**Two-legged walking robot kit for school workshops**

**Who needs it and why**
- A regional education authority equips technical classes by open tender. Students build the robot, program its steps and keep it in use for later classes.
- It is a low-priced product: price weighs heavily in the award.
- Volume: 3,000 kits a year.

**What it must do**
- Walk forward on two legs, unsupported, at 1.5 m a minute or more on flat indoor floors.
- Lift its feet over joints and mat edges up to 3 mm high.
- Let the student's program set the length of the step and the timing.
- Carry an add-on board of 50 g on top while walking.

**Power**
- 6 V nominal from common household cells, and no more than 3.6 W in walking.
- Half an hour of walking on one set.
- Cells changed by a student without tools.
- One hand switch that stops all motion.

**Size and mass**
- Must stand, feet together, in the schools' storage compartments: 310 mm high, 175 mm wide, 130 mm deep.
- No more than 500 g with cells, without the add-on.

**Building and repair**
- Built by students of 14 and over with screwdrivers, small spanners, hex keys and a soldering iron.
- The control board must come out with the legs still in place.

**Surroundings**
- Dry classrooms; tables and smooth floors.

The designer's answer:

**What keeps it upright on one foot**

The heaviest case is the robot at about 425 g with the 50 g add-on: 0.475 kg × 9.81 = 4.7 N, all on one foot. The hips stand 34 mm either side of the centreline, and I put the centre of mass at about 170 mm above the floor, an estimate. The sole reaches 16 mm inward from its ankle, which is 7.5 mm up. The body must therefore lean by at least atan(18/163) = 6° before the other foot can leave the floor. At 12° the mass stands over the ankle. The layout has to produce that lean, swing the free leg and stay within 500 g.

**Two motors, not six and not one**

A servo at each hip, knee and ankle would give six. Four more at 41 g add 164 g and bring the robot to about 590 g. One gearmotor with cranks is lighter, but it ties the lean to the stride, so a program couldn't set the step length. Two standard hobby servos do it: one leans the body, the other swings the legs in opposite directions. At 4.8 V each stalls at 0.33 N m and turns at 300°/s.

**Legs in pairs, so that the sole stays level**

With a single bar per leg the foot would tilt with the swing. At 9° its toe, 50 mm ahead of the ankle, would dip 8 mm. Each leg is therefore a parallelogram: two bars 186 mm long and 41 mm apart, pinned to a steel ankle bar. The foot rolls sideways on pivots screwed into that bar's ends. This needs no knee and no ankle motor.

**Leaning: a rocker and two rods**

The front servo carries a two-armed horn with balls at 21 mm. Rods run down to balls 26.5 mm outboard of each foot's roll axis. At 16° of horn the feet roll by asin(21 × sin 16°/26.5) = 12.6°, both the same way, so the free foot stays nearly parallel to the floor. It rises by 68 × sin 12.6° = 15 mm, less play and flex. I expect 4 mm at the least.

The foot can load its rod most when the weight stands on the sole's outer edge, 44 mm from the axis: 4.7 × 44/26.5 = 7.8 N. That asks 7.8 × 0.021 = 0.16 N m of the servo, half its stall. That is above the 0.11 N m that I allow it continuously, so it may last only moments. A stalled servo pushes with 0.33/0.021 = 16 N, or about 21 N on new cells at 6.5 V. A 2 mm stainless rod over 207 mm buckles at about 35 N. A 1.5 mm rod would buckle at 11 N, so 2 mm it is. At 45° of horn, the end of its travel, the lever on the slanted rod shrinks to about 12 mm, and a stall on new cells could push with 38 N and buckle it. The firmware must therefore keep the roll within 35°, where the push is about 31 N.

**Striding: one horn, two wires**

The second servo sits in the floor of the body with its shaft down. A 1 mm spring-steel wire runs from each tip of its horn to a lug on the rear leg bar, 61 mm below the hip. Turning the horn by ±28° moves the lug by 21 × sin 28° = 9.9 mm and the foot by 30 mm. The body gains 60 mm a step.

If both feet scrape at a friction of 0.5, each hip needs 1.2 N × 0.186 m, plus 2.3 N × 0.030 m for the splayed leg: 0.29 N m. Through the wires that makes 2 × 0.29/0.061 × 0.021 = 0.20 N m at the servo, below its stall but again above the continuous limit. It must be a short event. How hot either servo gets above 0.11 N m has to be worked out before release: the fuse holds 1.5 A, so it won't end a stall at 1.4 A.

**Hips that don't wobble**

The legs turn on two 5 mm stainless shafts through the body, in plain 5.1 mm bores. A bore only as long as the 3.2 mm blade would let the ankle stray 0.1/3.2 × 186 = 5.8 mm to each side. The body would tip with it, and the free foot, 68 mm away, would hang 68 × 5.8/186 = 2.1 mm lower. So each leg has a hub that reaches into a cup in the side wall. The bore becomes 15 mm long, the stray less than 1.3 mm and the drop 0.5 mm. Collars outside leave 0.1 mm of end play at each face.

Flex counts as well. In 30 % glass-filled nylon the stance legs should give about 3 mm to the side, against about 9 mm unfilled. Both are estimates to be tested.

**A box that stands while it is open**

The body is a box of four ABS walls, 2 mm thick and 98.5 mm high, between two plates, with a roof 9 mm above. Four M2.5 tie rods outside the walls clamp it, with serrated cap nuts that turn by hand. A one-piece shell would save parts, but students would have to reach the servo nuts and the board inside a shaft 55 mm wide.

The walls have to hold without the top plate when the cells are changed. Hooks on the bottom plate catch the side walls, latches hold the rear wall, and clasps on the side walls grip the lamp keeper behind the front wall.

**Cells, board and leads**

Four AAA cells in series give 6 V. Two holders sit on hook-and-loop pads on the side walls. AA cells, 14.5 mm thick, would bring the same kind of holder to 9.5 mm from the centreline, where the servo's flank stands at 10 mm and the battery sockets at 11.7 mm.

The board stands upright on the rear wall. Its slide switch works two transistors that cut the whole supply. All leads end in plugs and stay inside the body, so none crosses a joint. Lamps, an infrared pair, servos, horns, ball links, holders and connectors are bought.

**Making 3,000 a year**

- **Body, keeper and feet:** injection-moulded ABS. At this volume moulds should pay, because tabs, hooks, nut pockets and screw posts come free with the shape. They ask for draft and even walls. One foot mould serves both sides.
- **Legs:** moulded, with the hip bore drilled afterwards, since its fit sets the wobble.
- **Collars, spacers and wire clamps:** turned brass.
- **Ankle bars:** struck flat from round steel. Pins and foot pivots are cold-headed.
- **Cap nuts:** die-cast zinc. Rods and shafts are cut from bar, and the stride wires are bent.

**Order of building and repair**

1. Fit one servo to the front wall and the other to the bottom plate, and the lamps, board and cell holders to their own walls.
2. Stand the front wall on the bottom plate, snap on the sides, plug in the leads, and swing up the rear wall until it clicks.
3. Push in the hip shafts and tie rods; add top plate, spacers, roof and cap nuts.
4. Fit the horns. Pin each leg pair to its ankle bar and hang the foot on it.
5. Slide on the legs, lock the collars, then set the wires until the feet stand side by side and the rods until the soles lie flat.

To change the board, take off the top, push the rear tie rods down and press both latches with a small screwdriver. The rear wall comes out with the board on it, and the legs stay on.

**Check against the brief**

- **Speed, 1.5 m a minute:** 60 mm in 1.72 s is 2.1 m a minute without slip. To be tested.
- **3 mm edges:** 4 mm expected at the least. To be tested.
- **Step and timing by program:** met; each servo has its own channel.
- **50 g on top:** the torques above include it; walking is to be tested. The roof has no mounting holes of its own for a board, so it needs an adhesive pad, which isn't in the kit yet.
- **6 V:** met, with four cells of 1.5 V. **3.6 W:** allows 0.6 A; to be tested.
- **Half an hour:** takes 0.3 Ah; to be tested.
- **Cells without tools:** met, though four nuts, the roof, four spacers and the top plate come off each time.
- **One switch:** met; it cuts both servos.
- **Compartment:** met, at 279 mm high (limit 310), 156 mm across the feet (175) and 113 mm from heel to upper ball joints (130).
- **500 g:** about 425 g by estimate; to be weighed.
- **Building by students with the listed tools:** to be tested with a class.
- **Board out with legs on:** met.
- **Smooth floors:** the grip of the bare ABS soles isn't shown; it has to be measured, and pads added if they slip.
- **Low price:** not costed. It takes eleven plastics moulds and a die for the cap nuts; parts, tooling and labour must be priced before the bid.

These weak spots stay open. The gait is timed and has no balance sensing, so a push can topple the robot. Both legs share one horn, so it has no proper way to turn. The buyer has yet to be asked about both. There are no mechanical stops: beyond 28° of stride the controller must keep the roll under 20°, or a rod touches the bottom plate's nose. Its firmware must enforce this whatever the student programs. The plain bearings will loosen with wear, yet later classes must use the kit: the wear that still leaves 3 mm of lift has to be worked out, and spare legs offered.

design.py (build123d, millimetres) builds the pieces and their assembly, and ends with product, the parts list, where each made piece names the folder of its shop programs. Its other words: bodies: what moves as one, the first standing still; joins: how the copies of a body hold; joints: a tree, each at 0 in the pose drawn; loops: pins that close a linkage; cables: drawn only; order: each copy with the way it comes from, and how far; show: about six seconds of the product at work; yearly: how many are made in a year; spec: the ratings, loads, sizes and flows of such a product; drives: what moves each axis; tools: tool points with their payload; balances: it walks, flies, swims or balances. Part 1 of 2:

FILE: design.py
"""Two-servo walking robot. +x is forward and +y its left; it stands in mid-stride, left foot forward."""
import math

from build123d import *


RIGHT, LEFT = -1, 1
SIDES = (RIGHT, LEFT)
DRAFT = 1
SHUT_OFF = 4  # lean of the faces on which a mould's halves shut on each other
BASE = (Align.CENTER, Align.CENTER, Align.MIN)
HANG = (Align.CENTER, Align.CENTER, Align.MAX)

# Body
WALL, WALL_H = 2, 98.5
FRONT_X, REAR_X, SIDE_Y = 35, -36, 29.5
CORNER_R, SEAM_X, SEAM = 4, 30.5, 0.1
PLATE_T, PLATE_X, PLATE_Y, NOSE_X, NOSE_Y = 2, 41.5, 30.5, 49.5, 14
PLATE_CORNER, PLATE_EDGE = 1.5, 0.7
BOTTOM_Z = 156.5
WALL_Z = BOTTOM_Z + PLATE_T
TOP_Z = WALL_Z + WALL_H
SPACER_D, SPACER_H = 5.5, 9
ROOF_Z = TOP_Z + PLATE_T + SPACER_H
TAB_L, TAB_T, TAB_H, TAB_PLAY, TAB_LEAD = 10, 1.2, 1, 0.1, 0.3  # tabs that locate the panels in the plates
SIDE_TABS, END_TABS = (-20, 15), (-15, 15)
SIDE_GATE, END_GATE = SIDE_TABS[1], END_TABS[0]  # the lower tab on which each wall is gated
GATE_WELL_L, GATE_ROOM = 5, 0.5  # a well in that tab's pocket takes the gate's vestige
RIB_T, RIB_H, CLASP_H = 1.2, 0.8, 3
HOOK_X, HOOK_W, HOOK_T, HOOK_H, HOOK_NOSE, HOOK_CATCH, HOOK_PLAY = -2.5, 8.8, 1.3, 7.5, 2.2, 0.8, 0.2
LEDGE = (12, 1.2, 1.2)
RIBBON_SLOT, RIBBON_X = (3, 16), -16  # way for an add-on's ribbon cable
GRILLE_AT, GRILLE_SLOT, GRILLE_PITCH, GRILLE_COUNT = (-17, 18.5), (11, 2), 3.8, 5  # under the sounder
SLOT_X, SLOT_Z, SLOT_W, SLOT_H, SLOT_EDGE, LATCH_H = -26.5, 242.5, 3.8, 10.5, 0.3, 7.6  # the window in which the rear panel's latch shows
LATCH_T, LATCH_CATCH, LATCH_LAND, REAR_TILT = 1, 0.8, 0.5, 15
EYE_Y, EYE_Z, EYE_DEPTH, EYE_RING = 18.5, 245.3, 4, 6.6
EYE_RING_H, EYE_RIB, EYE_RIB_ANGLES = 0.5, (2.6, 0.9, 0.4), (30, 90, 150, 210, 330)
EYE_OUTLINE = [(-6.5, -3.7), (-3.9, 1.2), (0.8, 4.1), (4.3, 1.8), (5.6, -3.7)]  # outward and up from the lens
EYE_WALL, LENS_SEAT = 1.2, 9
LAMP_Y, LAMP_Z, LAMP_D = 17.5, 233.5, 5
LAMP_SEAT, LAMP_FLANGE, LAMP_LEGS = 5.2, 1, 4
KEEPER_X, KEEPER_T, KEEPER_Y, KEEPER_Z = FRONT_X - LENS_SEAT - LAMP_FLANGE, 1.6, (12.5, 27.3), (229, 243, 251)
KEEPER_SCREWS, KEEPER_HOLE, KEEPER_SLOT, SLEEVE_D = [(s * 23.8, 236.5) for s in SIDES], 4.8, 1.6, 7

# Tie rods
TIE_X, TIE_Y, TIE_D, TIE_PITCH, TIE_HOLE = 38, 25, 2.5, 0.45, 2.7
TIE_Z, TIE_L = 152, 121.5
TIE_THREAD = 6
TIE_NUT_AF, TIE_NUT_H, TIE_NUT_SINK, TIE_NUT_GRIP = 5, 2, 1, 0.08  # ISO 4032 M2.5 in a hexagon pocket
TIES = [(x, y) for x in (-TIE_X, TIE_X) for y in (-TIE_Y, TIE_Y)]
CAP_D, CAP_H, CAP_ROUND, CAP_RIM_D, CAP_RIM_H, CAP_FLUTES, CAP_FLUTE_D = 7.4, 8, 3, 10.6, 2, 18, 1
CAP_THREAD, CAP_HOLE = 4.5, 5.5

# Standard-size hobby servo and its horn
SERVO_L, SERVO_W, SERVO_UP, SERVO_OFFSET = 39.5, 20, 10, 10
SERVO_DOWN, LEAD_DEPTH, GROMMET = 26, 22, (1, 4.4, 2.6)
EAR_L, EAR_T, EAR_HOLE, EAR_PITCH = 55.5, 2.5, 4.2, (48, 10)
COVER_SCREW_PITCH, COVER_SCREW_Z, COVER_SCREW_D, COVER_SCREW_L = (36, 16.4), 8.8, 1.7, 6
BOSS_D, BOSS_TOP = 14, 12
SPLINE_D, SPLINE_ROOT, SPLINE_TEETH, SPLINE_TOP = 5.9, 5.4, 25, 16.5  # 25T servo spline
HORN_FACE, HORN_T, HORN_HUB, HORN_ROOT, HORN_TIP, HORN_R = 20, 2.5, 9.2, 8, 5, 21
HORN_HOLES = (9, 12, 15, 18)
HORN_SCREW_D, HORN_SCREW_PITCH, HORN_SCREW_L, HORN_SCREW_Z = 2.6, 0.45, 7, 18
WINDOW, LEAD_NOTCH = (40, 20.5), (2.2, 5)  # standard servo cut-out, with a notch that passes the grommet and the lead
M3_HOLE, M3_NUT_AF, M3_NUT_H, M3_LOCK_H, NUT_PAD = 3.2, 5.5, 2.4, 4, (8, 19.4, 2)  # ISO 10511 M3
SERVO_SCREW_L = 10
ROLL_Z, STRIDE_X = 210, 14.5
SERVO_TRAVEL = 45

# Legs
HIPS = REAR_HIP, FRONT_HIP = -19.5, 21.5
HIP_PITCH = FRONT_HIP - REAR_HIP
LEG_L, LEG_Y, LEG_T, LEG_EDGE = 186, 34, 3.2, 0.7
DISC_D, BLADE_W, BLADE_L, BLADE_BLEND = 31, 10.8, 74.5, 8
SHANK_D, SHANK_TOP, SHANK_BLEND = 5.8, 64, 1.5
FORK_W, FORK_T, FORK_UP, FORK_SLOT, FORK_SLOT_UP = 9.6, 8, 21, 2.6, 5.3
EJECTOR_D, EJECTOR_DEPTH = 5, 0.2
FORK_CORE_W, FORK_CORE_UP = 5.5, 17  # the fork is cored from its slot
LUG_DROP, LUG_Y, LUG_W, LUG_T, LUG_ROOT_T, LUG_HOLE = 61, 17.5, 7.5, 1.3, 2.2, 3
SHAFT_D, END_PLAY, HIP_END_PLAY = 5, 0.2, 0.1
# Each leg's hub reaches into a cup of the side panel: its bore is 15 long, and holds the ankle within 1.3 to each side
HIP_BORE, HUB_D, CUP_D, CUP_DEPTH, CUP_WALL = 5.1, 8.2, 8.9, 9, 1.2
HUB_END = LEG_Y - SIDE_Y + CUP_DEPTH - HIP_END_PLAY
HIP_COLLAR_D, HIP_COLLAR_L, HIP_COLLAR_BORE = 9, 5.5, 5.1
COLLAR_Y = LEG_Y + LEG_T / 2 + HIP_END_PLAY
SHAFT_L = 2 * (COLLAR_Y + HIP_COLLAR_L)
SET_D, SET_PITCH, SET_L = 3, 0.5, 2  # ISO 4026 M3
CHAMFER = 0.3

# Ankles and feet
ANKLE_Z = 7.5
PIN_D, PIN_L, PIN_HEAD_D, PIN_HEAD_H, PIN_RIM, PIN_HOLE, FORK_HOLE = 3, 13.4, 6, 1.4, 0.5, 3.1, 3.2
ANKLE_COLLAR_D, ANKLE_COLLAR_L = 7.5, 5
FOOT_L, FOOT_W, FOOT_H, FOOT_END_H = 100, 60, 16.6, 9.3
FOOT_WALL, FOOT_END_X, FOOT_BLEND, FOOT_EDGE, FOOT_DRAFT = 2.3, 42, 3, 0.5, 0.7
FOOT_STEP_X, FOOT_STEP = 41, 0.25  # the rails' tips are set back
PIVOT_IN, BALL_IN = 16, 42.5  # from the foot's inner edge
FOOT_HOLES = [(5.3, 3.8), (10.5, 3.8), (PIVOT_IN, 4.1), (24.5, 3.8), (36, 3.8), (BALL_IN, 2.1), (49, 2.1)]
BAR_L, BAR_END_D, BAR_H, BAR_T = 78.8, 4.8, 7, 2.2
BAR_ROUND_X, BAR_FLAT_X, BAR_FULL_X = 36, 33, 27
PIVOT_D, PIVOT_L = 3.9, 3.8
PIVOT_THREAD, PIVOT_SLOT, BAR_TAP, BAR_DRILL = 3, (0.5, 0.8), 3.7, 4.4  # the pivots screw into the bar
BAR_RELIEF = (2.1, 0.5)  # clears the end of the rolled thread, so that the shoulder seats

# Linkages
M2, M2_PITCH, M2_NUT_AF, M2_NUT_H = 2, 0.4, 4, 1.6
BALL_D, BALL_OUT, BALL_NECK, BALL_FLAT = 4.8, 6, 2, 2.4
STUD_FLANGE_D, STUD_FLANGE_H, STUD_CONE_D, STUD_CONE_TOP, STUD_BLEND = 5.5, 1, 3.4, 2.5, 0.6
STUD_L, STUD_THREAD, STUD_KEY = 5.5, 4.2, (1.5, 1.8)
SOCKET_D, SOCKET_L, SOCKET_AF, SOCKET_BACK = 6.4, 14, 4, 1.8
SOCKET_PLAY, SOCKET_MOUTH, SOCKET_THREAD, SOCKET_HOLE = 0.1, 4.2, 9.2, 10.2
ROD_L, ROD_THREAD = 194, 8.5
WIRE_D, WIRE_HOLE, WIRE_TIP, WIRE_OVER, WIRE_BEND_R = 1, 1.4, 4, 2.6, 2
WIRE_SINK = 0.4  # the horn's hole is countersunk from both sides, so that the Z-bend, which then needs 1.27, hooks through
WIRE_SLOPE, WIRE_SWEEP_R, WIRE_LEVEL, WIRE_TAIL = 12, 40, 3, 2.7
CLAMP_D, CLAMP_L, CLAMP_STUD, CLAMP_WIRE_Z = 4.5, 5.5, 2.8, -4
JOURNAL_L, JOURNAL_D, JOURNAL_END_D = 3, 2.8, 2.3  # crowned, so that the clamp rocks in its lug
CLAMP_HOLE, CLAMP_TAP, CLAMP_DRILL, CLAMP_THREAD, CLAMP_RUNOUT = 1.2, 3.4, 4.2, 2.8, 0.6

# Electrics
BOARD_W, BOARD_H, BOARD_T, BOARD_Z, BOARD_CORNER = 50, 88, 1.6, 210, 2
BOARD_HOLES, BOARD_HOLE = [(u, v) for u in (-21.5, 21.5) for v in (-40.5, 40.5)], 2.4
POST_D, POST_H, TAPPING_D, TAPPING_L, POST_PILOT, PILOT_DEPTH, PILOT_DRAFT = 5, 4.2, 2.2, 6.5, 1.7, 5.4, 0.05
BOARD_X = REAR_X + WALL + POST_H
# The switch is on the board's back, and its lever stands 2.3 out of the rear panel
SWITCH_AT, SWITCH_BODY, SWITCH_LEVER, SWITCH_TRAVEL, SWITCH_WINDOW = (17.5, 28), (4.4, 8.6, 4.5), (1.5, 2, 4), 2, (5.2, 9.4)
SWITCH_PEGS, PEG_HOLE = [(0, -4.1), (0, 4.1)], 1.5
XH_PITCH, XH_H, XH_W, XH_FLOOR, XH_MATED = 2.5, 7, 5.75, 2, 9.8  # JST XH
HEADER_PITCH, HEADER_H, HEADER_PIN, HEADER_POST, SERVO_PLUG_L = 2.54, 2.5, 6, 0.64, 14
PLUG_GRIP = 0.03  # by which a plug is tight on its socket
EMITTER_AT, RECEIVER_AT = (-5, 31), (5, 31)
LAMP_AT = {RIGHT: (-5, 23), LEFT: (5, 23)}
ROLL_AT, STRIDE_AT = (0, 15), (0, 9)
BATTERY_AT = {RIGHT: (-8, 1), LEFT: (8, 1)}
TWO_POLE = [EMITTER_AT, *LAMP_AT.values(), *BATTERY_AT.values()]
HOLDER_L, HOLDER_W, HOLDER_H, HOLDER_FLOOR, HOLDER_X, HOLDER_Z = 52, 24.5, 12, 1.5, -5, 227
CELL_D, CELL_L, CELL_PITCH, CELL_TIP, HOLDER_TAG = 10.3, 44.3, 11.5, 23.4, 1  # IEC R03 (AAA)
PAD = (36, 20, 2)  # hook-and-loop

SWING, ROLL_POSE = 5.4, -2
HIP_Z = ANKLE_Z + LEG_L * math.cos(math.radians(SWING))
STRIDE_POSE = -math.degrees(math.asin(LUG_DROP * math.sin(math.radians(SWING)) / HORN_R))


def leg_place(side, hip):
    return Location((hip, side * LEG_Y, HIP_Z), (0, -side * SWING, 0)) * Rot(0, 0, 90 + side * 90)


def bar_place(side):
    return Pos(sum(HIPS) / 2 + side * LEG_L * math.sin(math.radians(SWING)), side * LEG_Y, ANKLE_Z)


def spot(place, x=0, y=0, z=0):
    return (place * Pos(x, y, z)).position


ROLL_SERVO = Plane((FRONT_X, 0, ROLL_Z), x_dir=(0, 0, -1), z_dir=(1, 0, 0)).location
STRIDE_SERVO = Plane((STRIDE_X, 0, BOTTOM_Z), x_dir=(1, 0, 0), z_dir=(0, 0, -1)).location
SERVOS = (ROLL_SERVO, STRIDE_SERVO)
OUTPUTS = ROLL_OUTPUT, STRIDE_OUTPUT = ROLL_SERVO * Rot(0, 0, ROLL_POSE), STRIDE_SERVO * Rot(0, 0, -STRIDE_POSE)
EAR_HOLES = [(-SERVO_OFFSET + a * EAR_PITCH[0] / 2, b * EAR_PITCH[1] / 2) for a in (-1, 1) for b in (-1, 1)]
COVER_SCREWS = [(-SERVO_OFFSET + a * COVER_SCREW_PITCH[0] / 2, b * COVER_SCREW_PITCH[1] / 2) for a in (-1, 1) for b in (-1, 1)]
HORN_STUD = {s: ROLL_OUTPUT * Pos(0, s * HORN_R, HORN_FACE) for s in SIDES}
FOOT_STUD = {s: bar_place(s) * Location((FOOT_END_X, s * (BALL_IN - PIVOT_IN), 0), (0, 90, 0)) for s in SIDES}
UPPER_BALL = {s: spot(HORN_STUD[s], z=BALL_OUT) for s in SIDES}
LOWER_BALL = {s: spot(FOOT_STUD[s], z=BALL_OUT) for s in SIDES}
WIRE_EYE = {s: spot(STRIDE_OUTPUT, 0, -s * HORN_R, HORN_FACE - HORN_T / 2) for s in SIDES}
LUG_EYE = {s: spot(leg_place(s, REAR_HIP), 0, LEG_Y - LUG_Y, -LUG_DROP) for s in SIDES}
WIRE_REACH = math.hypot(*tuple(WIRE_EYE[LEFT] - LUG_EYE[LEFT])[:2])
WIRE_DROP = WIRE_EYE[LEFT].Z - LUG_EYE[LEFT].Z - CLAMP_WIRE_Z - (CLAMP_HOLE - WIRE_D) / 2
BOARD = Plane((BOARD_X, 0, BOARD_Z), x_dir=(0, 1, 0), z_dir=(1, 0, 0)).location
SWITCH_PLACE = BOARD * Location((*SWITCH_AT, 0), (0, 180, 0))
HOLDER = {s: Plane((HOLDER_X, s * (SIDE_Y - WALL - PAD[2]), HOLDER_Z), x_dir=(0, 0, 1), z_dir=(0, -s, 0)).location for s in SIDES}
KEEPER = Plane((KEEPER_X, 0, 0), x_dir=(0, 1, 0), z_dir=(1, 0, 0)).location
LAMP = {s: Location((FRONT_X - WALL - LAMP_FLANGE, s * LAMP_Y, LAMP_Z), (0, 90, 0)) for s in SIDES}
LENS = {s: Location((KEEPER_X, s * EYE_Y, EYE_Z), (0, 90, 0)) for s in SIDES}


def socket_place(ball, toward):
    along = (toward - ball).normalized()
    return Plane(ball, x_dir=along, z_dir=Vector(1, 0, 0) - along * along.X).location


def rod_place(side):
    """The rod is jammed home in its upper socket, which locks it; the lower socket is screwed along it until the sole lies flat."""
    along = (UPPER_BALL[side] - LOWER_BALL[side]).normalized()
    return Plane(UPPER_BALL[side] - along * (SOCKET_L - ROD_THREAD + ROD_L), z_dir=along).location


def link_place(side, origin):
    run = WIRE_EYE[side] - LUG_EYE[side]
    return Location(origin, (0, 0, math.degrees(math.atan2(run.Y, run.X))))


def hip_collar_place(side, hip):
    return Plane((hip, side * COLLAR_Y, HIP_Z), x_dir=(-1, 0, -1), z_dir=(0, side, 0)).location


def ankle_place(side, hip, out):
    """On an ankle pin, z outward and x toward its collar's set screw."""
    ankle = spot(leg_place(side, hip), z=-LEG_L) + Vector(0, side * out, 0)
    return Plane(ankle, x_dir=(side, 0, side * 0.5), z_dir=(0, side, 0)).location


def set_screw_place(collar, length, shaft_d):
    return collar * Location((shaft_d / 2 + SET_L, 0, length / 2), (0, 90, 0))


def on_board(at, up=0):
    return BOARD * Pos(*at, BOARD_T + up)


def poles(count, pitch):
    return [(k - (count - 1) / 2) * pitch for k in range(count)]


# ---------------------------------------------------------------- body

def plate_blank():
    with BuildPart() as plate:
        with BuildSketch() as outline:
            Polygon((-PLATE_X, -PLATE_Y), (PLATE_X, -PLATE_Y), (NOSE_X, -NOSE_Y), (NOSE_X, NOSE_Y), (PLATE_X, PLATE_Y), (-PLATE_X, PLATE_Y), align=None)
            fillet(outline.vertices(), PLATE_CORNER)
        extrude(amount=PLATE_T)
        fillet(plate.edges().filter_by(Plane.XY), PLATE_EDGE)
        with Locations(*TIES):
            Hole(TIE_HOLE / 2)
    return plate.part


def tab_places(side_tabs, end_tabs, z=0):
    inset = WALL - TAB_T / 2
    return [*[Location((x, s * (SIDE_Y - inset), z)) for x in side_tabs for s in SIDES],
            *[Location((x, y, z), (0, 0, 90)) for x in (REAR_X + inset, FRONT_X - inset) for y in end_tabs]]


def tab_pockets():
    """On z = 0, going up; their mouths are flared."""
    long, wide = TAB_L + 2 * TAB_PLAY, TAB_T + 2 * TAB_PLAY
    with BuildPart() as pockets:
        with Locations(*tab_places(SIDE_TABS, END_TABS)):
            Box(long, wide, TAB_H + TAB_PLAY, align=BASE)
            Wedge(long + 2 * TAB_LEAD, TAB_LEAD, wide + 2 * TAB_LEAD, TAB_LEAD, TAB_LEAD, long + TAB_LEAD, wide + TAB_LEAD,
                  rotation=(90, 0, 0), align=(Align.CENTER, Align.MIN, Align.CENTER))
    return pockets.part


def tabs():
    """A wall's lower and upper tab; the wall's outside is toward -y. The upper one has a lead-in for the top plate."""
    with BuildPart() as both:
        with Locations((0, 0, WALL_H / 2)):
            Box(TAB_L, TAB_T, WALL_H + 2 * TAB_H)
        chamfer(both.edges().group_by(Axis.Z)[-1].sort_by(Axis.Y)[:3], TAB_LEAD)
    return both.part


def servo_cutout():
    with BuildSketch() as cutout:
        with Locations((-SERVO_OFFSET, 0)):
            Rectangle(*WINDOW)
        with Locations((WINDOW[0] / 2 - SERVO_OFFSET, 0)):
            RectangleRounded(2 * LEAD_NOTCH[0], LEAD_NOTCH[1], 1)
        with Locations(*EAR_HOLES):
            Circle(M3_HOLE / 2)
    return cutout.sketch


def nut_pads():
    """Pads whose hexagon pockets keep the servo's nuts from turning"""
    with BuildSketch() as pads:
        with Locations(*[(-SERVO_OFFSET + a * EAR_PITCH[0] / 2, 0) for a in (-1, 1)]):
            RectangleRounded(NUT_PAD[0], NUT_PAD[1], 2.5)
        with Locations(*EAR_HOLES):
            RegularPolygon(M3_NUT_AF / 2 + 0.1, 6, major_radius=False, rotation=30, mode=Mode.SUBTRACT)
        add(servo_cutout(), mode=Mode.SUBTRACT)
    return pads.sketch


def make_roof():
    return plate_blank()


def make_top_plate():
    with BuildPart() as plate:
        add(plate_blank())
        add(tab_pockets(), mode=Mode.SUBTRACT)
        with BuildSketch():
            with Locations((RIBBON_X, 0)):
                RectangleRounded(*RIBBON_SLOT, 1)
        extrude(amount=PLATE_T, mode=Mode.SUBTRACT)
    return plate.part


HOOK_Y = SIDE_Y - WALL - LEDGE[1] - HOOK_PLAY  # the face of the arm, under its barb
HOOK_BARB, HOOK_TIP = PLATE_T + HOOK_H, HOOK_Y + HOOK_PLAY + HOOK_CATCH


def lean(height):
    return height * math.tan(math.radians(SHUT_OFF))


def hook_outline():
    """Seen from the side, the arm and the window under its barb narrow together"""
    with BuildSketch(Plane.XZ) as outline:
        Trapezoid(HOOK_W + 2 * lean(PLATE_T), HOOK_BARB + HOOK_NOSE, 90 - SHUT_OFF, align=(Align.CENTER, Align.MIN))
    return outline.sketch


def hook():
    """The left one. It keeps the plate on the side panels while the cap nuts are off"""
    with BuildPart() as arm:
        with BuildSketch(Plane.YZ):
            Polygon((HOOK_Y - 0.1 - HOOK_T, PLATE_T), (HOOK_Y - 0.1, PLATE_T), (HOOK_Y, HOOK_BARB), (HOOK_TIP, HOOK_BARB), (HOOK_TIP, HOOK_BARB + 0.4),
                    (HOOK_Y - 0.1, HOOK_BARB + HOOK_NOSE), (HOOK_Y + 0.1 - HOOK_T, HOOK_BARB + HOOK_NOSE), align=None)
        extrude(amount=HOOK_W, both=True)
        extrude(hook_outline(), amount=SIDE_Y, both=True, mode=Mode.INTERSECT)
    return arm.part


def hook_window():
    """The way under the barb, for the mould's steel and for a screwdriver that frees it"""
    with BuildPart() as window:
        with BuildSketch(Plane.YZ):
            Polygon((HOOK_Y - 0.1, 0), (HOOK_TIP + lean(HOOK_BARB), 0), (HOOK_TIP, HOOK_BARB), (HOOK_Y, HOOK_BARB), (HOOK_Y - 0.1, PLATE_T), align=None)
        extrude(amount=HOOK_W, both=True)
        extrude(hook_outline(), amount=SIDE_Y, both=True, mode=Mode.INTERSECT)
    return window.part


HOOKS = [Location((HOOK_X, 0, 0), (0, 0, turn)) for turn in (0, 180)]


def make_bottom_plate():
    with BuildPart() as plate:
        add(plate_blank())
        mirror(tab_pockets(), Plane.XY.offset(PLATE_T / 2), mode=Mode.SUBTRACT)
        with Locations(*tab_places([SIDE_GATE], [END_GATE], PLATE_T)):  # wells under the walls' gates
            Box(GATE_WELL_L, TAB_T + 2 * TAB_PLAY, TAB_H + GATE_ROOM, align=HANG, mode=Mode.SUBTRACT)
        extrude(Pos(STRIDE_X, 0, PLATE_T) * nut_pads(), amount=NUT_PAD[2], dir=(0, 0, 1))
        extrude(Pos(STRIDE_X, 0, 0) * servo_cutout(), amount=PLATE_T, dir=(0, 0, 1), mode=Mode.SUBTRACT)
        with BuildSketch():  # the tie rods' nuts can't turn in these
            with Locations(*TIES):
                RegularPolygon((TIE_NUT_AF - TIE_NUT_GRIP) / 2, 6, major_radius=False, rotation=30)
        extrude(amount=TIE_NUT_SINK, mode=Mode.SUBTRACT)
        with Locations(*HOOKS):
            add(hook_window(), mode=Mode.SUBTRACT)
            add(hook())
        with BuildSketch():
            with Locations(GRILLE_AT):
                with GridLocations(GRILLE_PITCH, 0, GRILLE_COUNT, 1):
                    SlotOverall(*GRILLE_SLOT, rotation=90)
        extrude(amount=PLATE_T, mode=Mode.SUBTRACT)
    return plate.part


def eye_plane(side):
    """On the front panel's outer face at a lens, looking inward."""
    return Plane((0, side * EYE_Y, EYE_Z - WALL_Z), x_dir=(0, -1, 0), z_dir=(-1, 0, 0))


def eye_recess(side, wall=0, start=0):
    """An eye's recess or, with a wall, the bulge that it makes inside the panel."""
    points = [(-side * u, v) for u, v in EYE_OUTLINE]
    with BuildPart() as recess:
        for depth in (start, EYE_DEPTH + wall):
            with BuildSketch(eye_plane(side).offset(depth)) as eye:
                with BuildLine():
                    ThreePointArc(*points[:3])
                    ThreePointArc(*points[2:])
                    Line(points[-1], points[0])
                make_face()
                fillet(eye.vertices().group_by(Axis.Y)[0], 0.7)
                fillet(eye.vertices().sort_by(Axis.Y)[-1], 2)
                offset(amount=wall + 0.05 - depth * math.tan(math.radians(1.5 * DRAFT)))
        loft()
    return recess.part


def make_front_panel():
    """Its origin is on the outer face, in the middle of the lower edge."""
    back = FRONT_X - SEAM_X - SEAM
    servo = Plane((-WALL, 0, ROLL_Z - WALL_Z), x_dir=(0, 0, -1), z_dir=(1, 0, 0)).location
    with BuildPart() as panel:
        with BuildSketch():
            with Locations((-SIDE_Y, 0)):
                RectangleRounded(2 * SIDE_Y, 2 * SIDE_Y, CORNER_R)
                RectangleRounded(2 * (SIDE_Y - WALL), 2 * (SIDE_Y - WALL), CORNER_R - WALL, mode=Mode.SUBTRACT)
            split(bisect_by=Plane.YZ.offset(-back))
        extrude(amount=WALL_H)
        draft(panel.faces().filter_by(Plane.XY), Plane.YZ.offset(-back), DRAFT / 2)
        with Locations(*[Location((TAB_T / 2 - WALL, y, 0), (0, 0, 90)) for y in END_TABS]):
            add(tabs())
        extrude(servo * nut_pads(), amount=NUT_PAD[2], dir=(-1, 0, 0))
        extrude(servo * servo_cutout(), amount=WALL, dir=(1, 0, 0), mode=Mode.SUBTRACT)
        for side in SIDES:
            eye = eye_plane(side)
            add(eye_recess(side, EYE_WALL, WALL))
            add(eye_recess(side), mode=Mode.SUBTRACT)
            with Locations(eye.offset(EYE_DEPTH + EYE_WALL)):
                Cone(LAMP_SEAT / 2 + 1.1, LAMP_SEAT / 2 + 1, LENS_SEAT - EYE_DEPTH - EYE_WALL, align=BASE)
            with Locations(eye.offset(EYE_DEPTH)):
                Cone(EYE_RING / 2 - 0.1, EYE_RING / 2, EYE_RING_H, align=HANG)
                with Locations(*[Rot(0, 0, angle) * Pos(LAMP_SEAT / 2, 0) for angle in EYE_RIB_ANGLES]):
                    Box(*EYE_RIB, align=(Align.MIN, Align.CENTER, Align.MAX))
            with Locations(eye.offset(EYE_DEPTH - EYE_RING_H)):
                Cone(LAMP_SEAT / 2, LAMP_SEAT / 2 + 0.07, LENS_SEAT - EYE_DEPTH + EYE_RING_H, align=BASE, mode=Mode.SUBTRACT)
            with Locations(Location((0, side * LAMP_Y, LAMP_Z - WALL_Z), (0, -90, 0))):
                Cylinder(LAMP_SEAT / 2, WALL, align=BASE, mode=Mode.SUBTRACT)
        with Locations(*[Location((KEEPER_X - FRONT_X, y, z - WALL_Z), (0, 90, 0)) for y, z in KEEPER_SCREWS]):
            Cone(POST_D / 2 - 0.15, POST_D / 2, FRONT_X - WALL - KEEPER_X, align=BASE)
            Cone(POST_PILOT / 2 + PILOT_DRAFT, POST_PILOT / 2 - PILOT_DRAFT, FRONT_X - WALL - KEEPER_X, align=BASE, mode=Mode.SUBTRACT)
    return panel.part


def make_lamp_keeper():
    """Holds the flanges of both lamps and both lenses against the front panel; their wires slip in by the slots.
    Its ends lie behind the side panels' clasps"""
    (inner, outer), (low, bridge, high) = KEEPER_Y, KEEPER_Z
    with BuildSketch() as ways:
        with Locations(*[(s * LAMP_Y, LAMP_Z) for s in SIDES]):
            Circle(KEEPER_HOLE / 2)
            Rectangle(KEEPER_SLOT, SLEEVE_D, align=(Align.CENTER, Align.MAX))
        with Locations(*[(s * EYE_Y, EYE_Z + SLEEVE_D - LAMP_D / 2 - 0.3) for s in SIDES]):  # the lenses' legs stand in these
            SlotOverall(2 * SLEEVE_D, KEEPER_SLOT, rotation=90)
    with BuildPart() as keeper:
        with BuildSketch() as plate:
            Polygon((inner, bridge), (inner, low), (outer, low), (outer, high), (0, high), (0, bridge), align=None)
            fillet(plate.vertices().filter_by(lambda v: v.X > 0), PLATE_CORNER)
            mirror(about=Plane.YZ)
            add(ways.sketch, mode=Mode.SUBTRACT)
            with Locations(*KEEPER_SCREWS):
                Circle(BOARD_HOLE / 2, mode=Mode.SUBTRACT)
        extrude(amount=-KEEPER_T)
        with BuildSketch():
            with Locations(*[(s * LAMP_Y, LAMP_Z) for s in SIDES]):
                Circle(SLEEVE_D / 2)
            add(ways.sketch, mode=Mode.SUBTRACT)
        extrude(amount=LENS_SEAT - WALL, taper=0.6)
    return keeper.part


HIP_SEATS = [Location((x, 0, HIP_Z - WALL_Z), (-90, 0, 0)) for x in HIPS]


def hub_room():
    """The inside of a side panel's cup, with the lead-in to the shaft's seat in its floor"""
    with BuildPart() as room:
        Cone(CUP_D / 2, CUP_D / 2 - 0.15, CUP_DEPTH, align=BASE)
        with Locations((0, 0, CUP_DEPTH)):
            Cone(HIP_BORE / 2 + CHAMFER, HIP_BORE / 2, CHAMFER, align=BASE)
    return room.part


def make_right_panel():
    """Its origin is on the outer face, at the lower edge."""
    clasp_x, clasp_z = KEEPER_X + SEAM + RIB_T, KEEPER_Z[-1] + SEAM + RIB_T - WALL_Z
    with BuildPart() as panel:
        with Locations((REAR_X, 0, 0)):
            Box(SEAM_X - REAR_X, WALL, WALL_H, align=Align.MIN)
        fillet(panel.edges().filter_by(Axis.Z).group_by(Axis.Y)[0].sort_by(Axis.X)[0], 1)
        chamfer(panel.edges().filter_by(Axis.Z).group_by(Axis.Y)[0].sort_by(Axis.X)[-1], CHAMFER)
        with BuildSketch(Plane.XZ):
            with Locations((SLOT_X, SLOT_Z - WALL_Z)):
                RectangleRounded(SLOT_W, SLOT_H, 0.4)
        extrude(amount=-WALL, mode=Mode.SUBTRACT)
        fillet(panel.faces().sort_by(Axis.Y)[0].inner_wires()[0].edges(), SLOT_EDGE)
        with Locations(*[(x, WALL - TAB_T / 2) for x in SIDE_TABS]):
            add(tabs())
        with BuildSketch(Plane.XZ.offset(-WALL)):  # backs the rear panel, with a gap for its latch
            with Locations((REAR_X + WALL + SEAM + RIB_T / 2, WALL_H / 2)):
                Rectangle(RIB_T, WALL_H - 4)
            with Locations((REAR_X + WALL, SLOT_Z - WALL_Z)):
                Rectangle(4 * RIB_T, SLOT_H + 2, mode=Mode.SUBTRACT)
        extrude(amount=-RIB_H)
        with Locations((clasp_x, WALL, clasp_z)):  # the clasp holds the front panel back and down by its lamp keeper
            Box(RIB_T, CLASP_H, KEEPER_Z[-1] - KEEPER_Z[1], align=(Align.MAX, Align.MIN, Align.MAX))
            Box(RIB_T + 2 * KEEPER_T, CLASP_H, RIB_T, align=(Align.MAX, Align.MIN, Align.MAX))
        with Locations((HOOK_X, WALL, HOOK_H - HOOK_PLAY)):
            Box(*LEDGE, align=(Align.CENTER, Align.MIN, Align.MAX))  # for the bottom plate's hook
        with Locations(*HIP_SEATS):
            Cone(CUP_D / 2 + CUP_WALL + 0.1, CUP_D / 2 + CUP_WALL - 0.1, CUP_DEPTH + WALL, align=BASE)
            add(hub_room(), mode=Mode.SUBTRACT)
            Cylinder(HIP_BORE / 2, CUP_DEPTH + WALL, align=BASE, mode=Mode.SUBTRACT)
            with Locations((0, 0, CUP_DEPTH + WALL)):
                Cone(HIP_BORE / 2, HIP_BORE / 2 + CHAMFER, CHAMFER, align=HANG, mode=Mode.SUBTRACT)
    return panel.part


def make_left_panel():
    """The right one's mirror image"""
    with BuildPart() as panel:
        mirror(make_right_panel(), Plane.XZ)
    return panel.part


REAR_Y = SIDE_Y - WALL - SEAM
LATCH_BARB, LATCH_TIP = SLOT_X - SLOT_W / 2 + SEAM - REAR_X, SLOT_X + SLOT_W / 2 - CHAMFER - REAR_X
LATCH_ROOT, LATCH_NECK = (WALL, REAR_Y), (LATCH_BARB, REAR_Y + 0.06)


def latch_outline():
    """Seen from the side; behind the side panel the arm widens from its barb to its root"""
    root_h, tip_h = LATCH_H + 2 * lean(LATCH_BARB - WALL), LATCH_H - 2 * (LATCH_TIP - LATCH_BARB) * math.tan(math.radians(DRAFT))
    edge = [(WALL, root_h / 2), (LATCH_BARB, LATCH_H / 2), (LATCH_TIP, tip_h / 2)]
    with BuildSketch(Plane.XZ) as outline:
        with Locations((0, SLOT_Z - WALL_Z)):
            Polygon(*[(x, -z) for x, z in edge], *edge[::-1], align=None)
    return outline.sketch


def latch():
    """The rear panel's left arm, whose barb clicks into the side panel's window."""
    crest = SIDE_Y - WALL + LATCH_CATCH
    with BuildPart() as arm:
        with BuildSketch(Plane.XY.offset(SLOT_Z - WALL_Z)):
            Polygon((WALL, REAR_Y - LATCH_T), (LATCH_TIP, REAR_Y - LATCH_T + 0.15), (LATCH_TIP, REAR_Y), (LATCH_BARB + LATCH_LAND, crest), (LATCH_BARB, crest),
                    LATCH_NECK, LATCH_ROOT, align=None)
        extrude(amount=LATCH_H, both=True)
        extrude(latch_outline(), amount=SIDE_Y, both=True, mode=Mode.INTERSECT)
    return arm.part


def make_rear_panel():
    """Carries the board; its origin is on the outer face, in the middle of the lower edge"""
    with BuildPart() as panel:
        add(latch())
        mirror(about=Plane.XZ)
        Box(WALL, 2 * REAR_Y, WALL_H, align=(Align.MIN, Align.CENTER, Align.MIN))
        with Locations(*[Location((WALL - TAB_T / 2, y, 0), (0, 0, -90)) for y in END_TABS]):
            add(tabs())
        with Locations(*[Location((WALL + POST_H, u, BOARD_Z - WALL_Z + v), (0, 90, 0)) for u, v in BOARD_HOLES]):
            Cone(POST_D / 2, POST_D / 2 - 0.1, POST_H, align=HANG)
            Cone(POST_PILOT / 2 - PILOT_DRAFT, POST_PILOT / 2 + PILOT_DRAFT, PILOT_DEPTH, align=HANG, mode=Mode.SUBTRACT)
        with BuildSketch(Plane.YZ):
            with Locations((SWITCH_AT[0], BOARD_Z - WALL_Z + SWITCH_AT[1])):
                RectangleRounded(*SWITCH_WINDOW, 0.4)
        extrude(amount=WALL, mode=Mode.SUBTRACT)
    return panel.part


def make_tie_rod():
    with BuildPart() as rod:
        Cylinder(TIE_D / 2, TIE_L, align=BASE)
        chamfer(rod.edges().filter_by(GeomType.CIRCLE), CHAMFER)
    return rod.part


def make_roof_spacer():
    with BuildPart() as spacer:
        Cylinder(SPACER_D / 2, SPACER_H, align=BASE)
        chamfer(spacer.edges().filter_by(GeomType.CIRCLE), CHAMFER)
        Hole(TIE_HOLE / 2)
    return spacer.part


def cap_nut_blank():
    with BuildPart() as nut:
        with BuildSketch():
            Circle(CAP_RIM_D / 2)
            with PolarLocations(CAP_RIM_D / 2 + 0.1, CAP_FLUTES):
                Circle(CAP_FLUTE_D / 2, mode=Mode.SUBTRACT)
        extrude(amount=CAP_RIM_H)
        with Locations((0, 0, CAP_RIM_H)):
            Cone(CAP_D / 2, CAP_D / 2 - 0.15, CAP_H - CAP_RIM_H, align=BASE)
        fillet(nut.edges().sort_by(Axis.Z)[-1], CAP_ROUND)
    return nut.part


def drilled(d, depth, tap=0, tap_depth=0):
    """A blind hole along +z with its drill point, and the thread at its major diameter."""
    with BuildPart() as hole:
        Cylinder(d / 2, depth, align=BASE)
        with Locations((0, 0, depth)):
            Cone(d / 2, 0, 0.3 * d, align=BASE)
        if tap:
            Cylinder(tap / 2, tap_depth, align=BASE)
    return hole.part


def make_cap_nut():
    with BuildPart() as nut:
        add(cap_nut_blank())
        add(drilled(TIE_D - TIE_PITCH, CAP_HOLE, TIE_D, CAP_THREAD), mode=Mode.SUBTRACT)
    return nut.part


# ---------------------------------------------------------------- legs and feet

def make_hip_shaft():
    with BuildPart() as shaft:
        Cylinder(SHAFT_D / 2, SHAFT_L)
        chamfer(shaft.edges().filter_by(GeomType.CIRCLE), CHAMFER)
    return shaft.part


def collar(d, length, bore):
    with BuildPart() as ring:
        Cylinder(d / 2, length, align=BASE)
        Hole(bore / 2)
        chamfer(ring.edges().filter_by(GeomType.CIRCLE), CHAMFER)
        with Locations(Location((0, 0, length / 2), (0, 90, 0))):
            Cylinder(SET_D / 2, d, align=BASE, mode=Mode.SUBTRACT)
    return ring.part


def make_hip_collar():
    return collar(HIP_COLLAR_D, HIP_COLLAR_L, HIP_COLLAR_BORE)


def make_ankle_collar():
    return collar(ANKLE_COLLAR_D, ANKLE_COLLAR_L, PIN_HOLE)


def fork_room():
    """The fork's slot and the pocket above it."""
    with BuildPart() as room:
        with BuildSketch(Plane.XY.offset(-LEG_L - FORK_W)):
            Rectangle(2 * FORK_W, FORK_SLOT + 0.25)
        extrude(amount=FORK_W + FORK_SLOT_UP, taper=0.6)
        with BuildSketch(Plane.XY.offset(-LEG_L + FORK_SLOT_UP)):
            RectangleRounded(FORK_CORE_W, FORK_SLOT - 0.1, 0.8)
        extrude(amount=FORK_CORE_UP - FORK_SLOT_UP, taper=DRAFT)
    return room.part


def make_front_leg():
    """Its origin is on the hip axis; the body is on its +y side."""
    with BuildPart() as fork:
        with BuildSketch(Plane.XZ):
            with Locations((0, -LEG_L + (FORK_UP - FORK_W / 2) / 2)):
                SlotOverall(FORK_UP + FORK_W / 2, FORK_W, rotation=90)
        extrude(amount=FORK_T / 2, taper=DRAFT)
        fillet(fork.faces().sort_by(Axis.Y)[0].edges(), LEG_EDGE)
        mirror(about=Plane.XZ)
    with BuildPart() as leg:
        with BuildSketch(Plane.XZ) as blade:
            Circle(DISC_D / 2)
            with Locations((0, -BLADE_L / 2)):
                SlotOverall(BLADE_L, BLADE_W, rotation=90)
            fillet(blade.vertices().filter_by_position(Axis.Y, -DISC_D / 2, -DISC_D / 4), BLADE_BLEND)
        extrude(amount=LEG_T / 2, both=True)
        fillet(leg.edges().filter_by(Plane.XZ).filter_by(lambda e: abs(e.center().Y) > 1), LEG_EDGE)
        with BuildPart() as shank:
            with Locations((0, 0, -SHANK_TOP)):
                Cylinder(SHANK_D / 2, LEG_L - SHANK_TOP - FORK_UP + 3, align=HANG)
            fillet(shank.edges().sort_by(Axis.Z)[-1], 2)
        fillet(leg.edges(Select.NEW), SHANK_BLEND)
        add(fork.part)
        add(fork_room(), mode=Mode.SUBTRACT)
        with Locations(Location((0, FORK_T / 2, FORK_UP - FORK_W / 2 - LEG_L), (-90, 0, 0))):  # an ejector's mark
            Cylinder(EJECTOR_D / 2, EJECTOR_DEPTH, align=HANG, mode=Mode.SUBTRACT)
        with Locations(Location((0, HUB_END, 0), (-90, 0, 0))):
            Cone(HUB_D / 2, HUB_D / 2 - 0.2, HUB_END - LEG_T / 2, align=HANG)
            Hole(HIP_BORE / 2)
            Cone(HIP_BORE / 2, HIP_BORE / 2 + CHAMFER, CHAMFER, align=HANG, mode=Mode.SUBTRACT)
        with Locations(Location((0, 0, -LEG_L), (90, 0, 0))):
            Hole(FORK_HOLE / 2)
    return leg.part


def make_rear_leg():
    """A front leg with the lug by which the stride wire swings it."""
    eye, root = LEG_Y - LUG_Y, LEG_T / 2
    with BuildPart() as lug:
        with BuildSketch(Plane.XY.offset(-LUG_DROP)):
            Polygon((-LUG_W / 2 - 0.5, root), (LUG_W / 2 + 0.5, root), (LUG_W / 2, eye), (-LUG_W / 2, eye), align=None)
            with Locations((0, eye)):
                Circle(LUG_W / 2)
        extrude(amount=LUG_ROOT_T, both=True)
        with BuildSketch(Plane.YZ):
            with Locations((0, -LUG_DROP)):
                Polygon((root, -LUG_ROOT_T / 2), (eye + LUG_W / 2, -LUG_T / 2 + 0.1), (eye + LUG_W / 2, LUG_T / 2 - 0.1), (root, LUG_ROOT_T / 2), align=None)
        extrude(amount=LUG_W, both=True, mode=Mode.INTERSECT)
        with Locations((0, eye, -LUG_DROP)):
            Hole(LUG_HOLE / 2)
    with BuildPart() as leg:
        add(make_front_leg())
        add(lug.part)
    return leg.part


def ankle_bar_blank(stock=0):
    """Round rod, struck flat between its ends."""
    end, half = BAR_L / 2 + stock, BAR_END_D / 2
    with BuildPart() as bar:
        with BuildSketch() as rod:
            Polygon((0, 0), (end, 0), (end, half), (BAR_FLAT_X, half), (BAR_FULL_X, BAR_H / 2), (0, BAR_H / 2), align=None)
            fillet(rod.vertices().group_by(Axis.Y)[-1].sort_by(Axis.X)[-1], 20)
            mirror(about=Plane.YZ)
        revolve(axis=Axis.X)
        with BuildSketch():
            Polygon((-BAR_FLAT_X, BAR_T / 2), (BAR_FLAT_X, BAR_T / 2), (BAR_ROUND_X, BAR_H / 2), (BAR_ROUND_X, BAR_H), (-BAR_ROUND_X, BAR_H), (-BAR_ROUND_X, BAR_H / 2), align=None)
            mirror(about=Plane.XZ)
        extrude(amount=BAR_H, both=True, mode=Mode.SUBTRACT)
    return bar.part


def make_ankle_bar():
    with BuildPart() as bar:
        add(ankle_bar_blank())
        with Locations(*[Location((way * HIP_PITCH / 2, 0, 0), (90, 0, 0)) for way in (-1, 1)]):
            Hole(PIN_HOLE / 2)
        with Locations(*[Location((way * BAR_L / 2, 0, 0), (0, -way * 90, 0)) for way in (-1, 1)]):
            add(drilled(M2 - M2_PITCH, BAR_DRILL, M2, BAR_TAP), mode=Mode.SUBTRACT)
            add(drilled(*BAR_RELIEF), mode=Mode.SUBTRACT)
    return bar.part


def make_ankle_pin():
    with BuildPart() as pin:
        with BuildSketch(Plane.XZ):
            with BuildLine():
                Polyline((0, -PIN_HEAD_H), (0, PIN_L), (PIN_D / 2 - CHAMFER, PIN_L), (PIN_D / 2, PIN_L - CHAMFER), (PIN_D / 2, 0), (PIN_HEAD_D / 2, 0), (PIN_HEAD_D / 2, -PIN_RIM))
                TangentArc((0, -PIN_HEAD_H), (PIN_HEAD_D / 2, -PIN_RIM), tangent=(1, 0))
            make_face()
        revolve(axis=Axis.Z)
    return pin.part


def make_foot_pivot():
    """A headless shoulder screw, the journal on which the foot rolls."""
    with BuildPart() as pivot:
        Cylinder(PIVOT_D / 2, PIVOT_L, align=BASE)
        chamfer(pivot.edges().sort_by(Axis.Z)[-1], CHAMFER)
        Cylinder(M2 / 2, PIVOT_THREAD, align=HANG)
        with Locations((0, 0, PIVOT_L)):
            Box(PIVOT_D, *PIVOT_SLOT, align=HANG, mode=Mode.SUBTRACT)
    return pivot.part


def make_foot():
    """The left one, turned round for the right; its origin is on the sole, under the roll axis."""
    with BuildPart() as foot:
        with BuildSketch() as frame:
            with Locations((0, FOOT_W / 2 - PIVOT_IN)):
                with GridLocations(0, FOOT_W - FOOT_WALL, 1, 2):
                    Rectangle(FOOT_L, FOOT_WALL)
                with GridLocations(2 * FOOT_END_X - FOOT_WALL, 0, 2, 1):
                    Rectangle(FOOT_WALL, FOOT_W)
            fillet(frame.vertices().filter_by_position(Axis.X, -FOOT_END_X - 1, FOOT_END_X + 1), FOOT_BLEND)
            fillet(frame.vertices().filter_by(lambda v: abs(v.X) > FOOT_L / 2 - 1), 0.9)
        extrude(amount=FOOT_H + 1)
        draft(foot.faces().filter_by(lambda f: f.bounding_box().size.Z > 1), Plane.XY, FOOT_DRAFT)
        with BuildSketch(Plane.XZ):
            with BuildLine():
                ThreePointArc((-FOOT_L / 2, FOOT_END_H), (0, FOOT_H), (FOOT_L / 2, FOOT_END_H))
                Polyline((FOOT_L / 2, FOOT_END_H), (FOOT_L / 2, 2 * FOOT_H), (-FOOT_L / 2, 2 * FOOT_H), (-FOOT_L / 2, FOOT_END_H))
            make_face()
        extrude(amount=FOOT_W, both=True, mode=Mode.SUBTRACT)
        fillet(foot.edges().filter_by(lambda e: e.bounding_box().min.Z > FOOT_END_H - 1), FOOT_EDGE)
        with BuildSketch():
            with Locations((0, FOOT_W / 2 - PIVOT_IN)):
                with GridLocations(FOOT_L, FOOT_W + FOOT_WALL - 2 * FOOT_STEP, 2, 2):
                    Rectangle(FOOT_L - 2 * FOOT_STEP_X, FOOT_WALL)
        extrude(amount=FOOT_H, taper=-FOOT_DRAFT, mode=Mode.SUBTRACT)
        with BuildSketch(Plane.YZ):
            for inward, d in FOOT_HOLES:
                with Locations((inward - PIVOT_IN, ANKLE_Z)):
                    Circle(d / 2)
        extrude(amount=FOOT_L / 2, both=True, mode=Mode.SUBTRACT)
    return foot.part


# ---------------------------------------------------------------- linkages

def make_roll_rod():
    with BuildPart() as rod:
        Cylinder(M2 / 2, ROD_L, align=BASE)
        chamfer(rod.edges().filter_by(GeomType.CIRCLE), CHAMFER)
    return rod.part


WIRE_KNEE = WIRE_REACH - WIRE_LEVEL - WIRE_SWEEP_R * math.tan(math.radians(WIRE_SLOPE / 2))
WIRE_CORNERS = [(WIRE_TIP, WIRE_OVER), (0, WIRE_OVER), (0, WIRE_KNEE * math.tan(math.radians(WIRE_SLOPE)) - WIRE_DROP),
                (-WIRE_KNEE, -WIRE_DROP), (-WIRE_REACH - WIRE_TAIL, -WIRE_DROP)]
WIRE_RADII = (WIRE_BEND_R, WIRE_BEND_R, WIRE_SWEEP_R)


def make_stride_wire():
    """Its origin is in the Z-bend, in the middle of the horn's hole."""
    with BuildPart() as wire:
        with BuildLine(Plane.XZ) as path:
            FilletPolyline(*WIRE_CORNERS, radius=WIRE_RADII)
        with BuildSketch(Plane((WIRE_TIP, 0, WIRE_OVER), z_dir=(-1, 0, 0))):
            Circle(WIRE_D / 2)
        sweep(path=path.line)
    return wire.part


CLAMP_END = -JOURNAL_L / 2 - CLAMP_L
CLAMP_TIP = JOURNAL_L / 2 + CLAMP_STUD
CLAMP_PROFILE = [(M2 / 2 - CHAMFER, CLAMP_TIP), (M2 / 2, CLAMP_TIP - CHAMFER), (M2 / 2, CLAMP_TIP - CLAMP_THREAD - CLAMP_RUNOUT), (JOURNAL_D / 2, 0),
                 (JOURNAL_END_D / 2, -JOURNAL_L / 2), (CLAMP_D / 2 - CHAMFER, -JOURNAL_L / 2), (CLAMP_D / 2, -JOURNAL_L / 2 - CHAMFER), (CLAMP_D / 2, CLAMP_END)]


def make_swivel_clamp():
    """Its origin is in the middle of the leg's lug; its nut is left free of the lug and kept by threadlocker."""
    with BuildPart() as clamp:
        with BuildSketch(Plane.XZ):
            Polygon((0, CLAMP_END), *CLAMP_PROFILE[::-1], (0, CLAMP_TIP), align=None)
        revolve(axis=Axis.Z)
        with Locations(Location((0, 0, CLAMP_WIRE_Z), (0, 90, 0))):
            Hole(CLAMP_HOLE / 2)
        with Locations((0, 0, CLAMP_END)):
            add(drilled(SET_D - SET_PITCH, CLAMP_DRILL, SET_D, CLAMP_TAP), mode=Mode.SUBTRACT)
    return clamp.part


def make_main_board():
    with BuildPart() as board:
        with BuildSketch():
            RectangleRounded(BOARD_W, BOARD_H, BOARD_CORNER)
            with Locations(*BOARD_HOLES):
                Circle(BOARD_HOLE / 2, mode=Mode.SUBTRACT)
            with Locations(SWITCH_AT):
                with Locations(*SWITCH_PEGS):
                    Circle(PEG_HOLE / 2, mode=Mode.SUBTRACT)
        extrude(amount=BOARD_T)
    return board.part

# ---------------------------------------------------------------- bought parts

def make_servo_case():
    """The ears' underside is z = 0 and the output's axis is z."""
    mid = -SERVO_OFFSET
    with BuildPart() as case:
        with BuildSketch(Plane.XY.offset(-SERVO_DOWN)):
            with Locations((mid, 0)):
                RectangleRounded(SERVO_L, SERVO_W, 1)
        extrude(amount=SERVO_DOWN + SERVO_UP)
        chamfer(case.edges().group_by(Axis.Z)[-1], 0.8)
        with BuildSketch(Plane.XY.offset(-LEAD_DEPTH + 2)):  # seam of the base
            with Locations((mid, 0)):
                Rectangle(SERVO_L + 1, SERVO_W + 1)
                RectangleRounded(SERVO_L - 0.5, SERVO_W - 0.5, 0.8, mode=Mode.SUBTRACT)
        extrude(amount=0.3, mode=Mode.SUBTRACT)
        with Locations((mid + SERVO_L / 2, 0, -LEAD_DEPTH)):
            Box(*GROMMET, align=(Align.MIN, Align.CENTER, Align.CENTER))
        with BuildSketch():  # ears, slotted to their ends
            with Locations((mid, 0)):
                RectangleRounded(EAR_L, SERVO_W - 0.4, 1)
            with Locations(*EAR_HOLES):
                Circle(EAR_HOLE / 2, mode=Mode.SUBTRACT)
            with Locations(*[(x + math.copysign(3, x), y) for x, y in EAR_HOLES]):
                Rectangle(6, 2.6, mode=Mode.SUBTRACT)
        extrude(amount=EAR_T)
        with BuildSketch(Plane.XZ):  # gussets
            with Locations((mid, EAR_T)):
                Trapezoid(EAR_L - 4, 4, 32, align=(Align.CENTER, Align.MIN))
        extrude(amount=0.8, both=True)
        with BuildSketch(Plane.XY.offset(SERVO_UP)):  # gear cover with its label recess and pin boss
            with Locations((-13.5, 0)):
                RectangleRounded(21, 17, 1)
        extrude(amount=0.7, taper=25)
        with Locations((-17.7, 0, SERVO_UP + 0.7)):
            Box(10.5, 15, 0.25, align=HANG, mode=Mode.SUBTRACT)
        with Locations((-10.3, 0, SERVO_UP)):
            Cylinder(1.8, 1, align=BASE)
        with Locations((0, 0, SERVO_UP)):
            Cone(BOSS_D / 2, BOSS_D / 2 - 0.6, BOSS_TOP - SERVO_UP, align=BASE)
            Cylinder(SPLINE_D / 2 + 0.05, BOSS_TOP - SERVO_UP, align=BASE, mode=Mode.SUBTRACT)
            Cylinder(SPLINE_D / 2 + 0.05, 4, align=HANG, mode=Mode.SUBTRACT)
        with Locations(*[(x, y, COVER_SCREW_Z) for x, y in COVER_SCREWS]):
            Cylinder(2.1, 3, align=BASE, mode=Mode.SUBTRACT)
            Cylinder(COVER_SCREW_D / 2, COVER_SCREW_L, align=HANG, mode=Mode.SUBTRACT)
    return case.part


def spline_section(play=0):
    step = math.pi / SPLINE_TEETH
    radii = [(SPLINE_D if k % 2 else SPLINE_ROOT) / 2 + play for k in range(2 * SPLINE_TEETH)]
    with BuildSketch() as section:
        Polygon(*[(r * math.cos(k * step), r * math.sin(k * step)) for k, r in enumerate(radii)], align=None)
    return section.sketch


def make_servo_output():
    with BuildPart() as output:
        with Locations((0, 0, BOSS_TOP)):
            Cylinder(SPLINE_D / 2, BOSS_TOP - SERVO_UP + 3.9, align=HANG)
        extrude(Pos(0, 0, BOSS_TOP) * spline_section(), amount=SPLINE_TOP - BOSS_TOP)
        with Locations((0, 0, SPLINE_TOP)):
            Hole(HORN_SCREW_D / 2, HORN_SCREW_L)
    return output.part


def horn(outer_hole):
    with BuildPart() as part:
        with BuildSketch(Plane.XY.offset(HORN_FACE - HORN_T)):
            Polygon((HORN_ROOT / 2, 0), (HORN_TIP / 2, HORN_R), (-HORN_TIP / 2, HORN_R), (-HORN_ROOT / 2, 0), (-HORN_TIP / 2, -HORN_R), (HORN_TIP / 2, -HORN_R), align=None)
            with Locations((0, HORN_R), (0, -HORN_R)):
                Circle(HORN_TIP / 2)
                Circle(outer_hole / 2, mode=Mode.SUBTRACT)
            with Locations(*[(0, s * r) for r in HORN_HOLES for s in SIDES]):
                Circle(0.5, mode=Mode.SUBTRACT)
        extrude(amount=HORN_T)
        with Locations((0, 0, HORN_FACE)):
            Cylinder(HORN_HUB / 2, HORN_FACE - BOSS_TOP - 0.4, align=HANG)
            CounterBoreHole(HORN_SCREW_D / 2 + 0.1, 2.9, HORN_FACE - HORN_SCREW_Z)
        extrude(Pos(0, 0, BOSS_TOP) * spline_section(0.02), amount=SPLINE_TOP - BOSS_TOP, mode=Mode.SUBTRACT)
    return part.part


def make_roll_horn():
    return horn(M2 + 0.1)


def make_stride_horn():
    with BuildPart() as part:
        add(horn(WIRE_HOLE))
        with Locations(*[Location((0, s * HORN_R, HORN_FACE - HORN_T / 2), (turn, 0, 0)) for s in SIDES for turn in (0, 180)]):
            with Locations((0, 0, HORN_T / 2)):
                Cone(WIRE_HOLE / 2, WIRE_HOLE / 2 + WIRE_SINK, WIRE_SINK, align=HANG, mode=Mode.SUBTRACT)
    return part.part


def cross_screw(d, length, head_d, head_h, rim):
    with BuildPart() as screw:
        with BuildSketch(Plane.XZ):
            with BuildLine():
                Polyline((0, head_h), (0, -length), (0.3 * d, -length), (d / 2, 0.2 * d - length), (d / 2, 0), (head_d / 2, 0), (head_d / 2, rim))
                TangentArc((0, head_h), (head_d / 2, rim), tangent=(1, 0))
            make_face()
        revolve(axis=Axis.Z)
        for plane in (Plane.XZ, Plane.YZ):
            with BuildSketch(plane):
                Polygon((-0.1 * d, 0.2 * head_h), (0.1 * d, 0.2 * head_h), (0.6 * d, 1.1 * head_h), (-0.6 * d, 1.1 * head_h), align=None)
            extrude(amount=0.12 * d, both=True, mode=Mode.SUBTRACT)
    return screw.part


def make_servo_screw():
    return cross_screw(3, SERVO_SCREW_L, 7, 2, 0.5)


def make_cover_screw():
    return cross_screw(COVER_SCREW_D, COVER_SCREW_L, 3.5, 1.6, 1)


def make_horn_screw():
    return cross_screw(HORN_SCREW_D, HORN_SCREW_L, 5.5, 2.3, 1.6)


def make_tapping_screw():
    return cross_screw(TAPPING_D, TAPPING_L, 4.2, 1.8, 1)


def hex_nut(d, across_flats, height):
    with BuildPart() as nut:
        Cylinder(across_flats * 0.6, height, align=BASE)
        chamfer(nut.edges().filter_by(GeomType.CIRCLE), across_flats * 0.09)
        with BuildSketch():
            RegularPolygon(across_flats / 2, 6, major_radius=False, rotation=30)
            Circle(d / 2, mode=Mode.SUBTRACT)
        extrude(amount=height, mode=Mode.INTERSECT)
    return nut.part


def make_servo_nut():
    with BuildPart() as nut:
        add(hex_nut(3, M3_NUT_AF, M3_NUT_H))
        with Locations((0, 0, M3_NUT_H)):
            Cylinder(2.6, M3_LOCK_H - M3_NUT_H, align=BASE)
        chamfer(nut.edges().sort_by(Axis.Z)[-1], 0.4)
        Hole(1.5)
    return nut.part


def make_tie_nut():
    return hex_nut(TIE_D, TIE_NUT_AF, TIE_NUT_H)


def make_link_nut():
    return hex_nut(M2, M2_NUT_AF, M2_NUT_H)


def make_set_screw():
    with BuildPart() as screw:
        Cylinder(SET_D / 2, SET_L, align=HANG)
        chamfer(screw.edges().sort_by(Axis.Z)[0], 0.36)
        with BuildSketch():
            RegularPolygon(0.75, 6, major_radius=False)
        extrude(amount=-1.2, mode=Mode.SUBTRACT)
    return screw.part


def make_ball_stud():
    """A key in the ball holds it while its nut is tightened."""
    under, top = BALL_OUT - math.sqrt(BALL_D ** 2 - BALL_NECK ** 2) / 2, BALL_OUT + math.sqrt(BALL_D ** 2 - BALL_FLAT ** 2) / 2
    with BuildPart() as stud:
        with BuildSketch(Plane.XZ) as head:
            with BuildLine():
                Polyline((BALL_FLAT / 2, top), (0, top), (0, 0), (STUD_FLANGE_D / 2, 0), (STUD_FLANGE_D / 2, STUD_FLANGE_H),
                         (STUD_CONE_D / 2, STUD_FLANGE_H), (BALL_NECK / 2, STUD_CONE_TOP), (BALL_NECK / 2, under))
                ThreePointArc((BALL_NECK / 2, under), (BALL_D / 2, BALL_OUT), (BALL_FLAT / 2, top))
            make_face()
            fillet(head.vertices().filter_by(lambda v: 0 < v.X < BALL_D / 2 and v.Y < BALL_OUT), STUD_BLEND)
        revolve(axis=Axis.Z)
        Cylinder(M2 / 2, STUD_L, align=HANG)
        chamfer(stud.edges().sort_by(Axis.Z)[0], CHAMFER)
        with BuildSketch(Plane.XY.offset(top)):
            RegularPolygon(STUD_KEY[0] / 2, 6, major_radius=False)
        extrude(amount=-STUD_KEY[1], mode=Mode.SUBTRACT)
    return stud.part


def socket_cup():
    """The room for the ball, and its mouth: a lip with a lead-in on each side, which the ball spreads by springing the rim oval."""
    lip = math.sqrt((BALL_D + SOCKET_PLAY) ** 2 - SOCKET_MOUTH ** 2) / 2
    with BuildPart() as cup:
        Sphere((BALL_D + SOCKET_PLAY) / 2)
        with BuildSketch():
            Circle(BALL_D / 2)
            Rectangle(SOCKET_D, SOCKET_MOUTH + 0.02, mode=Mode.INTERSECT)
        extrude(amount=-SOCKET_D / 2)
        with Locations((0, 0, -lip)):
            Cone(SOCKET_MOUTH / 2 + 0.7, SOCKET_MOUTH / 2, 2, align=HANG)
    return cup.part


def make_ball_socket():
    with BuildPart() as socket:
        Sphere(SOCKET_D / 2, rotation=(0, 0, 180))
        split(bisect_by=Plane.XY.offset(-SOCKET_BACK))
        with BuildSketch(Plane.YZ.offset(1)):
            RegularPolygon(SOCKET_AF / 2, 6, major_radius=False)
        extrude(amount=SOCKET_L - 1)
        add(socket_cup(), mode=Mode.SUBTRACT)
        with Locations(Location((SOCKET_L, 0, 0), (0, -90, 0))):
            add(drilled(M2 - M2_PITCH, SOCKET_HOLE, M2, SOCKET_THREAD), mode=Mode.SUBTRACT)
    return socket.part


def lamp(legs):
    """A 5 mm dome with its flange on z = 0 and its legs clipped short."""
    with BuildPart() as dome:
        Cylinder(LAMP_D / 2, 8.6, align=BASE)
        fillet(dome.edges().sort_by(Axis.Z)[-1], LAMP_D / 2 - 0.1)
        Cylinder(2.9, LAMP_FLANGE, align=BASE)
        with Locations(*[(x, 0) for x in legs]):
            Box(0.5, 0.5, LAMP_LEGS, align=HANG)
    return dome.part


LED_LEGS, RECEIVER_LEGS = poles(2, 2.54), poles(3, 1.9)


def make_led():
    return lamp(LED_LEGS)


def make_ir_receiver():
    return lamp(RECEIVER_LEGS)
